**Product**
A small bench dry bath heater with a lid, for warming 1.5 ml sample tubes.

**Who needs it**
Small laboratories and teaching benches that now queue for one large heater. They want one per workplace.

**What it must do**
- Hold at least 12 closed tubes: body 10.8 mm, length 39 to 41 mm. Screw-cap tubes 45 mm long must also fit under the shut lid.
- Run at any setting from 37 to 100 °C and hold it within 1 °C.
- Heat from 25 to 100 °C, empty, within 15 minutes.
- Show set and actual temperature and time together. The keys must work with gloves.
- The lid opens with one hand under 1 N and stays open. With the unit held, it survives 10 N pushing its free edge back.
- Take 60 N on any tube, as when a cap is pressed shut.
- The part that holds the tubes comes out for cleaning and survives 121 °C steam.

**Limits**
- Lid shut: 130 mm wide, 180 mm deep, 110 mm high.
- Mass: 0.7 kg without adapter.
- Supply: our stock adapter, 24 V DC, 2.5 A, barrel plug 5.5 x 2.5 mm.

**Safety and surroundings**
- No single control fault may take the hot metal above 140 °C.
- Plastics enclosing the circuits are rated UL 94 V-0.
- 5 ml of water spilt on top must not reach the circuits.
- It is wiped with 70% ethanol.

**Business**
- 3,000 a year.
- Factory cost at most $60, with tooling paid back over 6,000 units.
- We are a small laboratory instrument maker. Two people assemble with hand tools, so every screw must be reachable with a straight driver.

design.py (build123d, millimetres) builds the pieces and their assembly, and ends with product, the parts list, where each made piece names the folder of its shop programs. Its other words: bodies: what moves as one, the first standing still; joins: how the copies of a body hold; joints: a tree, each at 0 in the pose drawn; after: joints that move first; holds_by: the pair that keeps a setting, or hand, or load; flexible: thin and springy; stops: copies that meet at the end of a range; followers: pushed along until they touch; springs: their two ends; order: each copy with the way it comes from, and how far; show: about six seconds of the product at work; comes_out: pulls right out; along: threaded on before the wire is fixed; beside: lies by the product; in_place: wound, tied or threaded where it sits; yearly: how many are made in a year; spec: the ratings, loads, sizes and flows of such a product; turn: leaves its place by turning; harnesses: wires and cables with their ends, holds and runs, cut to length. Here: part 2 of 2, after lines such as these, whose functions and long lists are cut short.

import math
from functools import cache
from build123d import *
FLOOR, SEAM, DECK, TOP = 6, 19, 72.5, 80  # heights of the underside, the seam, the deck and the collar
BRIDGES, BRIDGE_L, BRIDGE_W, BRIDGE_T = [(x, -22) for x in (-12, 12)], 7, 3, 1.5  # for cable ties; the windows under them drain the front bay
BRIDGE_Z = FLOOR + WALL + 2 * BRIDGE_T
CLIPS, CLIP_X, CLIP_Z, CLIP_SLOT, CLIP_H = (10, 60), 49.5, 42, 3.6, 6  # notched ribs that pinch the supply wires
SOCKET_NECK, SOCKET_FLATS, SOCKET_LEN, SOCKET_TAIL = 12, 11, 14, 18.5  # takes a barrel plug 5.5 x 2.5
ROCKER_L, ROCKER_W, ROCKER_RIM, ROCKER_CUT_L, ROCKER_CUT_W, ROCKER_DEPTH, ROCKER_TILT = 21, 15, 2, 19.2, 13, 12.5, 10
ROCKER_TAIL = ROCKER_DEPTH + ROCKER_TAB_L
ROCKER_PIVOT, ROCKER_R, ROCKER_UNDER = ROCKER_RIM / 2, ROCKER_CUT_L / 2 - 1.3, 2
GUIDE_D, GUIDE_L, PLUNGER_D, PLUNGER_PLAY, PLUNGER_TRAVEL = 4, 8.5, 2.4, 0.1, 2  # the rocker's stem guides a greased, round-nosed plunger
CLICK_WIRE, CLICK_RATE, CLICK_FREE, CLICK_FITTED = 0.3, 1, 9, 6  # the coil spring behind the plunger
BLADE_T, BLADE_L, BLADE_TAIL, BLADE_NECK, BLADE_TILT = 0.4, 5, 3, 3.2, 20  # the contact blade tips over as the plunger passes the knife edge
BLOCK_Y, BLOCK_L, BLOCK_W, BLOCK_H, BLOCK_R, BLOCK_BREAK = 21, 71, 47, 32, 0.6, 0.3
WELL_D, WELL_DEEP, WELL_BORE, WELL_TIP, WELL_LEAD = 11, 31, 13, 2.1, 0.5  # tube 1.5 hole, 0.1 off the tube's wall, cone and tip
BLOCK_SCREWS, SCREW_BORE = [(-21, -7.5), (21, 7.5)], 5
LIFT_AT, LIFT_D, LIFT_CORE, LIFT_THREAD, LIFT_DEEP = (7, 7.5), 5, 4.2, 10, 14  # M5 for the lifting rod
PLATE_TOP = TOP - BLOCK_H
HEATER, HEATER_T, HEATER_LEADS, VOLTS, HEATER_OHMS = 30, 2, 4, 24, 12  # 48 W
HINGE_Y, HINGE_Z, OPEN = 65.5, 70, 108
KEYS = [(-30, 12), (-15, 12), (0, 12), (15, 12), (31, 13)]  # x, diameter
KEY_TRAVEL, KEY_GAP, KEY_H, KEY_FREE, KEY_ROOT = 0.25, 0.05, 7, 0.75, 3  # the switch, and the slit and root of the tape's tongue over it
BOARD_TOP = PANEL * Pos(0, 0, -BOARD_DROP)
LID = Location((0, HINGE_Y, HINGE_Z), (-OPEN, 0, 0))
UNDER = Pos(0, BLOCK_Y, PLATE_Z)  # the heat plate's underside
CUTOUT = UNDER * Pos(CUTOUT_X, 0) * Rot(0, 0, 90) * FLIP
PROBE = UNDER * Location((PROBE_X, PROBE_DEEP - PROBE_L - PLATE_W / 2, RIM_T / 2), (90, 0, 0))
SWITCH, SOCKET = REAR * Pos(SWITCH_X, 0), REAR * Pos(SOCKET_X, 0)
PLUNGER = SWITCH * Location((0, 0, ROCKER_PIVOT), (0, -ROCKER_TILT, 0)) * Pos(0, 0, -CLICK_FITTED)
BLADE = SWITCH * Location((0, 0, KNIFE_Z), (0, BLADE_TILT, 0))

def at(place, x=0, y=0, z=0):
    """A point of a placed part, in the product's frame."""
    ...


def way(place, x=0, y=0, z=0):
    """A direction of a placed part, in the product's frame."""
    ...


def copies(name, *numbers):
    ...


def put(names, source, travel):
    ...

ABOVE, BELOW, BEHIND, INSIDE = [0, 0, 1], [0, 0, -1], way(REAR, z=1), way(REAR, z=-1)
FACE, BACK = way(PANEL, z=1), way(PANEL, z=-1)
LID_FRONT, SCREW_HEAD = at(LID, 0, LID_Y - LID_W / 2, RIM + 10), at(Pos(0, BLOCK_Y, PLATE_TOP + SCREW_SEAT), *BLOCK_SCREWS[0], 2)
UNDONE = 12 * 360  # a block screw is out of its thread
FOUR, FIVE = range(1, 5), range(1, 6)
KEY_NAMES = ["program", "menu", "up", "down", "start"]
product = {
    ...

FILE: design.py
    "bodies": {"frame": [], "lid": ["Lid-1"], "rocker": ["Rocker-1", "Rocker spring-1"], "plunger": ["Rocker plunger-1"], "blade": ["Contact blade-1"],
               "block": ["Block-1"], "front screw": ["Block screw-1"], "rear screw": ["Block screw-2"],
               **{f"{key} button": [f"Key button-{n}"] for n, key in zip(FIVE, KEY_NAMES)}},
    "joins": [["Hot label-1", "Overlay-1", "glue"], ["Overlay-1", "Overlay tape-1", "glue"], ["Overlay tape-1", "Shell-1", "glue"], ["Thermistor-1", "Heat plate-1", "glue"], ["Power switch-1", "Shell-1", "snap"],
              ["Lid-1", "Shell-1", "snap"], ["Heater pad-1", "Heater clamp-1", "glue"], ["Display-1", "Control board-1", "glue"], ["Display-1", "Control board-1", "solder"],
              ["Gasket-1", "Heat plate-1", "glue"], ["Insulation sleeve-1", "Shell-1", "glue"],
              *[[key, "Control board-1", "solder"] for key in copies("Key switch", *FIVE)],
              *[[foot, "Base-1", "press"] for foot in copies("Foot", *FOUR)]],
    "joints": [
        {"name": "lid", "type": "hinge", "on": "frame", "moves": "lid", "at": [0, HINGE_Y, HINGE_Z], "axis": [1, 0, 0], "range": [0, OPEN], "holds_by": "hand"},  # its weight keeps it on either stop
        {"name": "power", "type": "hinge", "on": "frame", "moves": "rocker", "at": at(SWITCH, z=ROCKER_PIVOT), "axis": way(SWITCH, y=1), "range": [0, 2 * ROCKER_TILT],
         "holds_by": ["Rocker plunger-1", "Contact blade-1"]},
        {"name": "plunger", "type": "slide", "on": "rocker", "moves": "plunger", "at": at(PLUNGER), "axis": way(PLUNGER, z=1), "range": [0, PLUNGER_TRAVEL]},
        {"name": "blade", "type": "hinge", "on": "frame", "moves": "blade", "at": at(BLADE), "axis": way(BLADE, y=-1), "range": [0, 2 * BLADE_TILT]},
        *[{"name": name, "type": "screw", "on": "frame", "moves": name, "at": [x, BLOCK_Y + y, PLATE_TOP], "axis": ABOVE, "pitch": 0.45, "range": [0, UNDONE], "comes_out": True}
          for name, (x, y) in zip(("front screw", "rear screw"), BLOCK_SCREWS)],
        {"name": "block", "type": "slide", "on": "frame", "moves": "block", "at": [0, BLOCK_Y, PLATE_TOP], "axis": ABOVE, "range": [0, BLOCK_H + 1], "comes_out": True, "holds_by": "hand",
         "after": {"front screw": UNDONE, "rear screw": UNDONE}},
        *[{"name": f"{key} button", "type": "slide", "on": "frame", "moves": f"{key} button", "at": at(BOARD_TOP, x, 0, KEY_H), "axis": BACK, "range": [0, KEY_TRAVEL]}
          for key, (x, _) in zip(KEY_NAMES, KEYS)],
    ],
    "stops": [{"joint": "lid", "at": angle, "between": ["Lid-1", "Shell-1"]} for angle in (0, OPEN)]
             + [{"joint": "power", "at": angle, "between": ["Rocker-1", "Power switch-1"]} for angle in (0, 2 * ROCKER_TILT)],
    "followers": [{"joint": "plunger", "between": ["Rocker plunger-1", "Contact blade-1"], "toward": -1},
                  {"joint": "blade", "between": ["Contact blade-1", "Rocker plunger-1"], "toward": 1}],  # the plunger alone tips the blade, either way
    "springs": [{"copy": "Rocker spring-1", "from": ["plunger", at(PLUNGER)], "to": ["rocker", at(PLUNGER, z=CLICK_FITTED)]}],
    "order": [
        put(["Base-1"], ABOVE, 10),
        {"group": "hot stack", "steps": [
            put(["Heat plate-1"], ABOVE, 10), put(["Thermistor-1"], [0, -1, 0], 25),
            put(copies("Standoff", *FOUR), BELOW, 10),
            put(["Heater-1"], BELOW, 25), put(["Heater pad-1"], BELOW, 25), put(["Heater clamp-1"], BELOW, 25),
            put(["Cut-out cap-1", "Cut-out body-1", "Cut-out bracket-1", "Cut-out tabs-1"], BELOW, 25), put(copies("Plate screw", *FOUR), BELOW, 30)]},
        put(["@hot stack"], ABOVE, 30), put(["Gasket-1"], ABOVE, 10),
        put(copies("Stack screw", *FOUR), BELOW, 25),  # left loose until the shell is on and its skirt has centred the plate
        {"group": "top", "steps": [
            put(["Shell-1"], ABOVE, 10), {"put": ["Insulation sleeve-1"], "in_place": "wound"},
            {"group": "board", "steps": [
                put(["Control board-1"], FACE, 10), *[put([f"Key switch-{n}", f"Key button-{n}"], FACE, 10) for n in FIVE], put(["Display-1", "Display digits-1"], FACE, 10)]},
            {"put": ["@board"], "path": [[10 * v for v in BACK], [0, 0, -50]]}, put(copies("Board screw", *FOUR), BACK, 60),
            put(["Power switch-1", "Switch contacts-1", "Rocker-1", "Rocker spring-1", "Rocker plunger-1", "Contact blade-1"], BEHIND, 30),
            put(["DC socket-1", "Socket contacts-1"], BEHIND, 30),
            {"put": ["Socket nut-1"], "path": [[18 * v for v in INSIDE], [0, 0, -30]]},
            put(["Overlay tape-1"], FACE, 30), put(["Overlay-1"], FACE, 30), put(["Hot label-1"], FACE, 30)]},
        put(["@top"], ABOVE, 45), put(copies("Base screw", *FOUR), BELOW, 65), put(copies("Foot", *FOUR), BELOW, 10),
        put(["Block-1"], ABOVE, 35), put(copies("Block screw", 1, 2), ABOVE, 40),
        put(["Lid-1"], ABOVE, 25) | {"turn": {"at": at(LID), "axis": [1, 0, 0], "angle": OPEN / 2}},
        put(["Lifting rod-1"], [0, 1, 0], 20),
    ],
    "beside": ["Lifting rod-1"],
    "harnesses": [
        {"name": "Supply", "after": "Socket nut-1",
         "ends": {"board": {"board": "Control board-1", "ref": "J1"},
                  "socket": {"on": "Socket contacts-1", "by": "solder", "at": at(SOCKET, 0, -2, -SOCKET_TAIL), "out": INSIDE,
                             "pins": {"pin": at(SOCKET, 0, 0, -SOCKET_TAIL), "sleeve": at(SOCKET, 0, -4, -SOCKET_TAIL)}},
                  "switch": {"on": "Switch contacts-1", "by": "solder", "at": at(SWITCH, 3.5, 0, -ROCKER_TAIL), "out": INSIDE,
                             "pins": {"1": at(SWITCH, 0, 0, -ROCKER_TAIL), "2": at(SWITCH, 7, 0, -ROCKER_TAIL)}}},
         "holds": {"fork": {"at": [24, 55, 24], "along": [0.6, 0.8, 0]},
                   **{name: {"by": "Shell-1", "at": [CLIP_X, y, CLIP_Z - 0.3], "along": [0, -1, 0]} for name, y in zip(("side", "rear"), CLIPS)}},
         "runs": [["socket", 32, [13, 48, 32], [17, 46, 26], "fork"], ["switch", 42, "fork"],
                  ["fork", 55, [34, 69, 32], [45, 69, 40], "rear", 52, "side", 72, [50, -8, 32], [40, -25, 24], "board"]],
         "wires": [["DC", "socket.pin", "switch.2", "AWG20 red silicone", 2.1], ["VIN", "switch.1", "board.1", "AWG20 red silicone", 2.1],
                   ["GND", "socket.sleeve", "board.2", "AWG20 black silicone", 2.1]]},
        {"name": "Heating", "after": "@hot stack",
         "ends": {"board": {"board": "Control board-1", "ref": "J2"},
                  "heater": {"on": "Heater-1", "by": "lead", "at": at(UNDER, HEATER / 2, 0, -HEATER_T / 2), "out": [1, 0, -0.2], "row": [0, 1, 0], "pitch": HEATER_LEADS},
                  "cutout": {"on": "Cut-out tabs-1", "by": "flag 6.3", "after": "Plate screw-4", "at": at(CUTOUT, z=17), "out": [1, 0, 0],
                             "pins": {"1": at(CUTOUT, -6, 0, 17), "2": at(CUTOUT, 6, 0, 17)}}},
         "holds": {"fork": {"at": [19, 9, 23], "along": [0.2, -1, 0]}, "floor": {"tie": "Base-1", "at": [*BRIDGES[1], BRIDGE_Z + 1.7], "along": [0, -1, 0]}},
         "runs": [["heater", 28, "fork"], ["cutout", 50, "fork"], ["fork", 36, "floor", 130, [20, -65, 13], [-5, -60, 14], [0, -35, 18], "board"]],
         "wires": [["+24V", "board.1", "cutout.1", "AWG22 red silicone", 2], ["SAFE", "cutout.2", "heater.2", "AWG22 white silicone", 2],
                   ["HEAT", "heater.1", "board.2", "AWG22 white silicone", 2]]},
        {"name": "Sensor", "after": "@hot stack",
         "ends": {"board": {"board": "Control board-1", "ref": "J3"},
                  "probe": {"on": "Thermistor-1", "by": "lead", "at": at(PROBE), "out": way(PROBE, z=1), "row": [1, 0, 0], "pitch": 1.2}},
         "holds": {"floor": {"tie": "Base-1", "at": [*BRIDGES[0], BRIDGE_Z + 0.9], "along": [0, -1, 0]}},
         "runs": [["probe", 75, [12, -22, 32], [-6, -8, 18], "floor", 130, [-15, -62, 12], [-30, -62, 13], [-32, -30, 16], "board"]],
         "wires": [["NTC", "probe.1", "board.1", "AWG26 white PTFE", 0.001], ["GND", "probe.2", "board.2", "AWG26 black PTFE", 0.001]]},
    ],
    "spec": {
        "size": [115, None, None], "grams": 600, "volts": VOLTS, "watts": VOLTS ** 2 / HEATER_OHMS, "range_c": [20, 100], "hot": {"Heater-1": 110},
        "mates": [["Block-1", "tube 1.5 hole"]], "wetted": [], "meets": ["water", "ethanol"],
        "loads": [{"on": "Block-1", "newtons": 70, "way": BELOW, "at": [0, BLOCK_Y, TOP]}, {"joint": "lid", "newtons": 13}],  # a tube's cap pressed shut; the lid forced back
        "acts": [
            {"act": "lift", "mate": "bench", "from": 0, "to": 50, "grip": "Shell-1", "at": [56, 0, 36], "by": [], "curve": [[0, 0], [1, 5.9], [50, 5.9]], "source": "worked"},
            {"act": "plug in", "mate": "barrel plug 5.5 x 2.5", "from": 0, "to": 10, "at": at(SOCKET, z=2), "hold": "Shell-1", "by": ["the socket's contact spring"],
             "curve": [[0, 0], [3, 1], [5, 9], [7, 5], [9.7, 5], [10, 15]], "source": "guessed, as usual for such a socket"},
            {"act": "switch on", "joint": "power", "from": 0, "to": 2 * ROCKER_TILT, "grip": "Rocker-1", "at": at(SWITCH, 6.5, 0, 4.5), "hold": "Shell-1",
             "by": ["Rocker spring-1", ["Rocker plunger-1", "Contact blade-1"], "grease"],
             "curve": [[0, 0], [0.5, 3], [5.5, 2.6], [10, 0.5], [14.5, -1.3], [19.5, -1.5], [20, 3]], "source": "worked; the data sheet gives 3 N"},
            {"act": "open lid", "joint": "lid", "from": OPEN, "to": 0, "grip": "Lid-1", "at": LID_FRONT, "hold": "Base-1", "by": [["Lid-1", "Shell-1"]],
             "curve": [[OPEN, 0.16], [70, 0.08], [40, 0], [0, -0.11]], "source": "worked"},
            {"act": "tube into hole", "mate": "tube 1.5", "from": 0, "to": WELL_DEEP, "at": [0, BLOCK_Y, TOP], "hold": "Block-1", "by": ["the well's wall"],
             "curve": [[0, 0], [WELL_DEEP - 3, 0.1], [WELL_DEEP - 0.5, 0.5], [WELL_DEEP, 2]], "source": "guessed; the hand sets the seating force"},
            {"act": "shut lid", "joint": "lid", "from": 0, "to": OPEN, "grip": "Lid-1", "at": LID_FRONT, "hold": "Base-1", "by": [["Lid-1", "Shell-1"]],
             "curve": [[0, 0.11], [40, 0], [70, -0.08], [OPEN, -0.16]], "source": "worked"},
            {"act": "key press", "joint": "start button", "from": 0, "to": KEY_TRAVEL, "grip": "Key button-5", "at": at(BOARD_TOP, KEYS[-1][0], 0, KEY_H), "hold": "Base-1",
             "by": ["the bought switch's snap dome", "the overlay's film"], "curve": [[0, 0.3], [0.15, 2.9], [0.2, 2.8], [KEY_TRAVEL, 3.9]], "source": "worked"},
            {"act": "tube from hole", "mate": "tube 1.5", "from": 0, "to": WELL_DEEP, "at": [0, BLOCK_Y, TOP], "hold": "Block-1", "by": ["the well's wall"],
             "curve": [[0, 0.5], [1, 0.1], [WELL_DEEP, 0.03]], "source": "a full tube's weight; the breakaway is guessed"},
            {"act": "undo block screw with the hex key", "joint": "front screw", "from": 0, "to": UNDONE, "grip": "Block screw-1", "at": SCREW_HEAD,
             "hold": "Shell-1", "by": [["Block screw-1", "Block-1"], ["Block screw-1", "Heat plate-1"]], "curve": [[0, 400], [30, 5], [UNDONE, 2]], "source": "worked"},
            {"act": "lift block out by its rod", "joint": "block", "from": 0, "to": BLOCK_H + 1, "grip": "Block-1", "at": [LIFT_AT[0], BLOCK_Y + LIFT_AT[1], TOP], "hold": "Shell-1", "by": [["Block-1", "Shell-1"]],
             "curve": [[0, 2], [BLOCK_H + 1, 2]], "source": "worked"},
        ],
    },
    "show": [{"move": {"power": 2 * ROCKER_TILT}, "seconds": 0.3}, {"light": True, "seconds": 1.2}, {"move": {"lid": OPEN}, "seconds": 1.7},
             {"move": {"start button": KEY_TRAVEL}, "seconds": 0.3}, {"move": {"start button": 0}, "seconds": 0.8}, {"move": {"lid": 0}, "seconds": 1.7}],
}
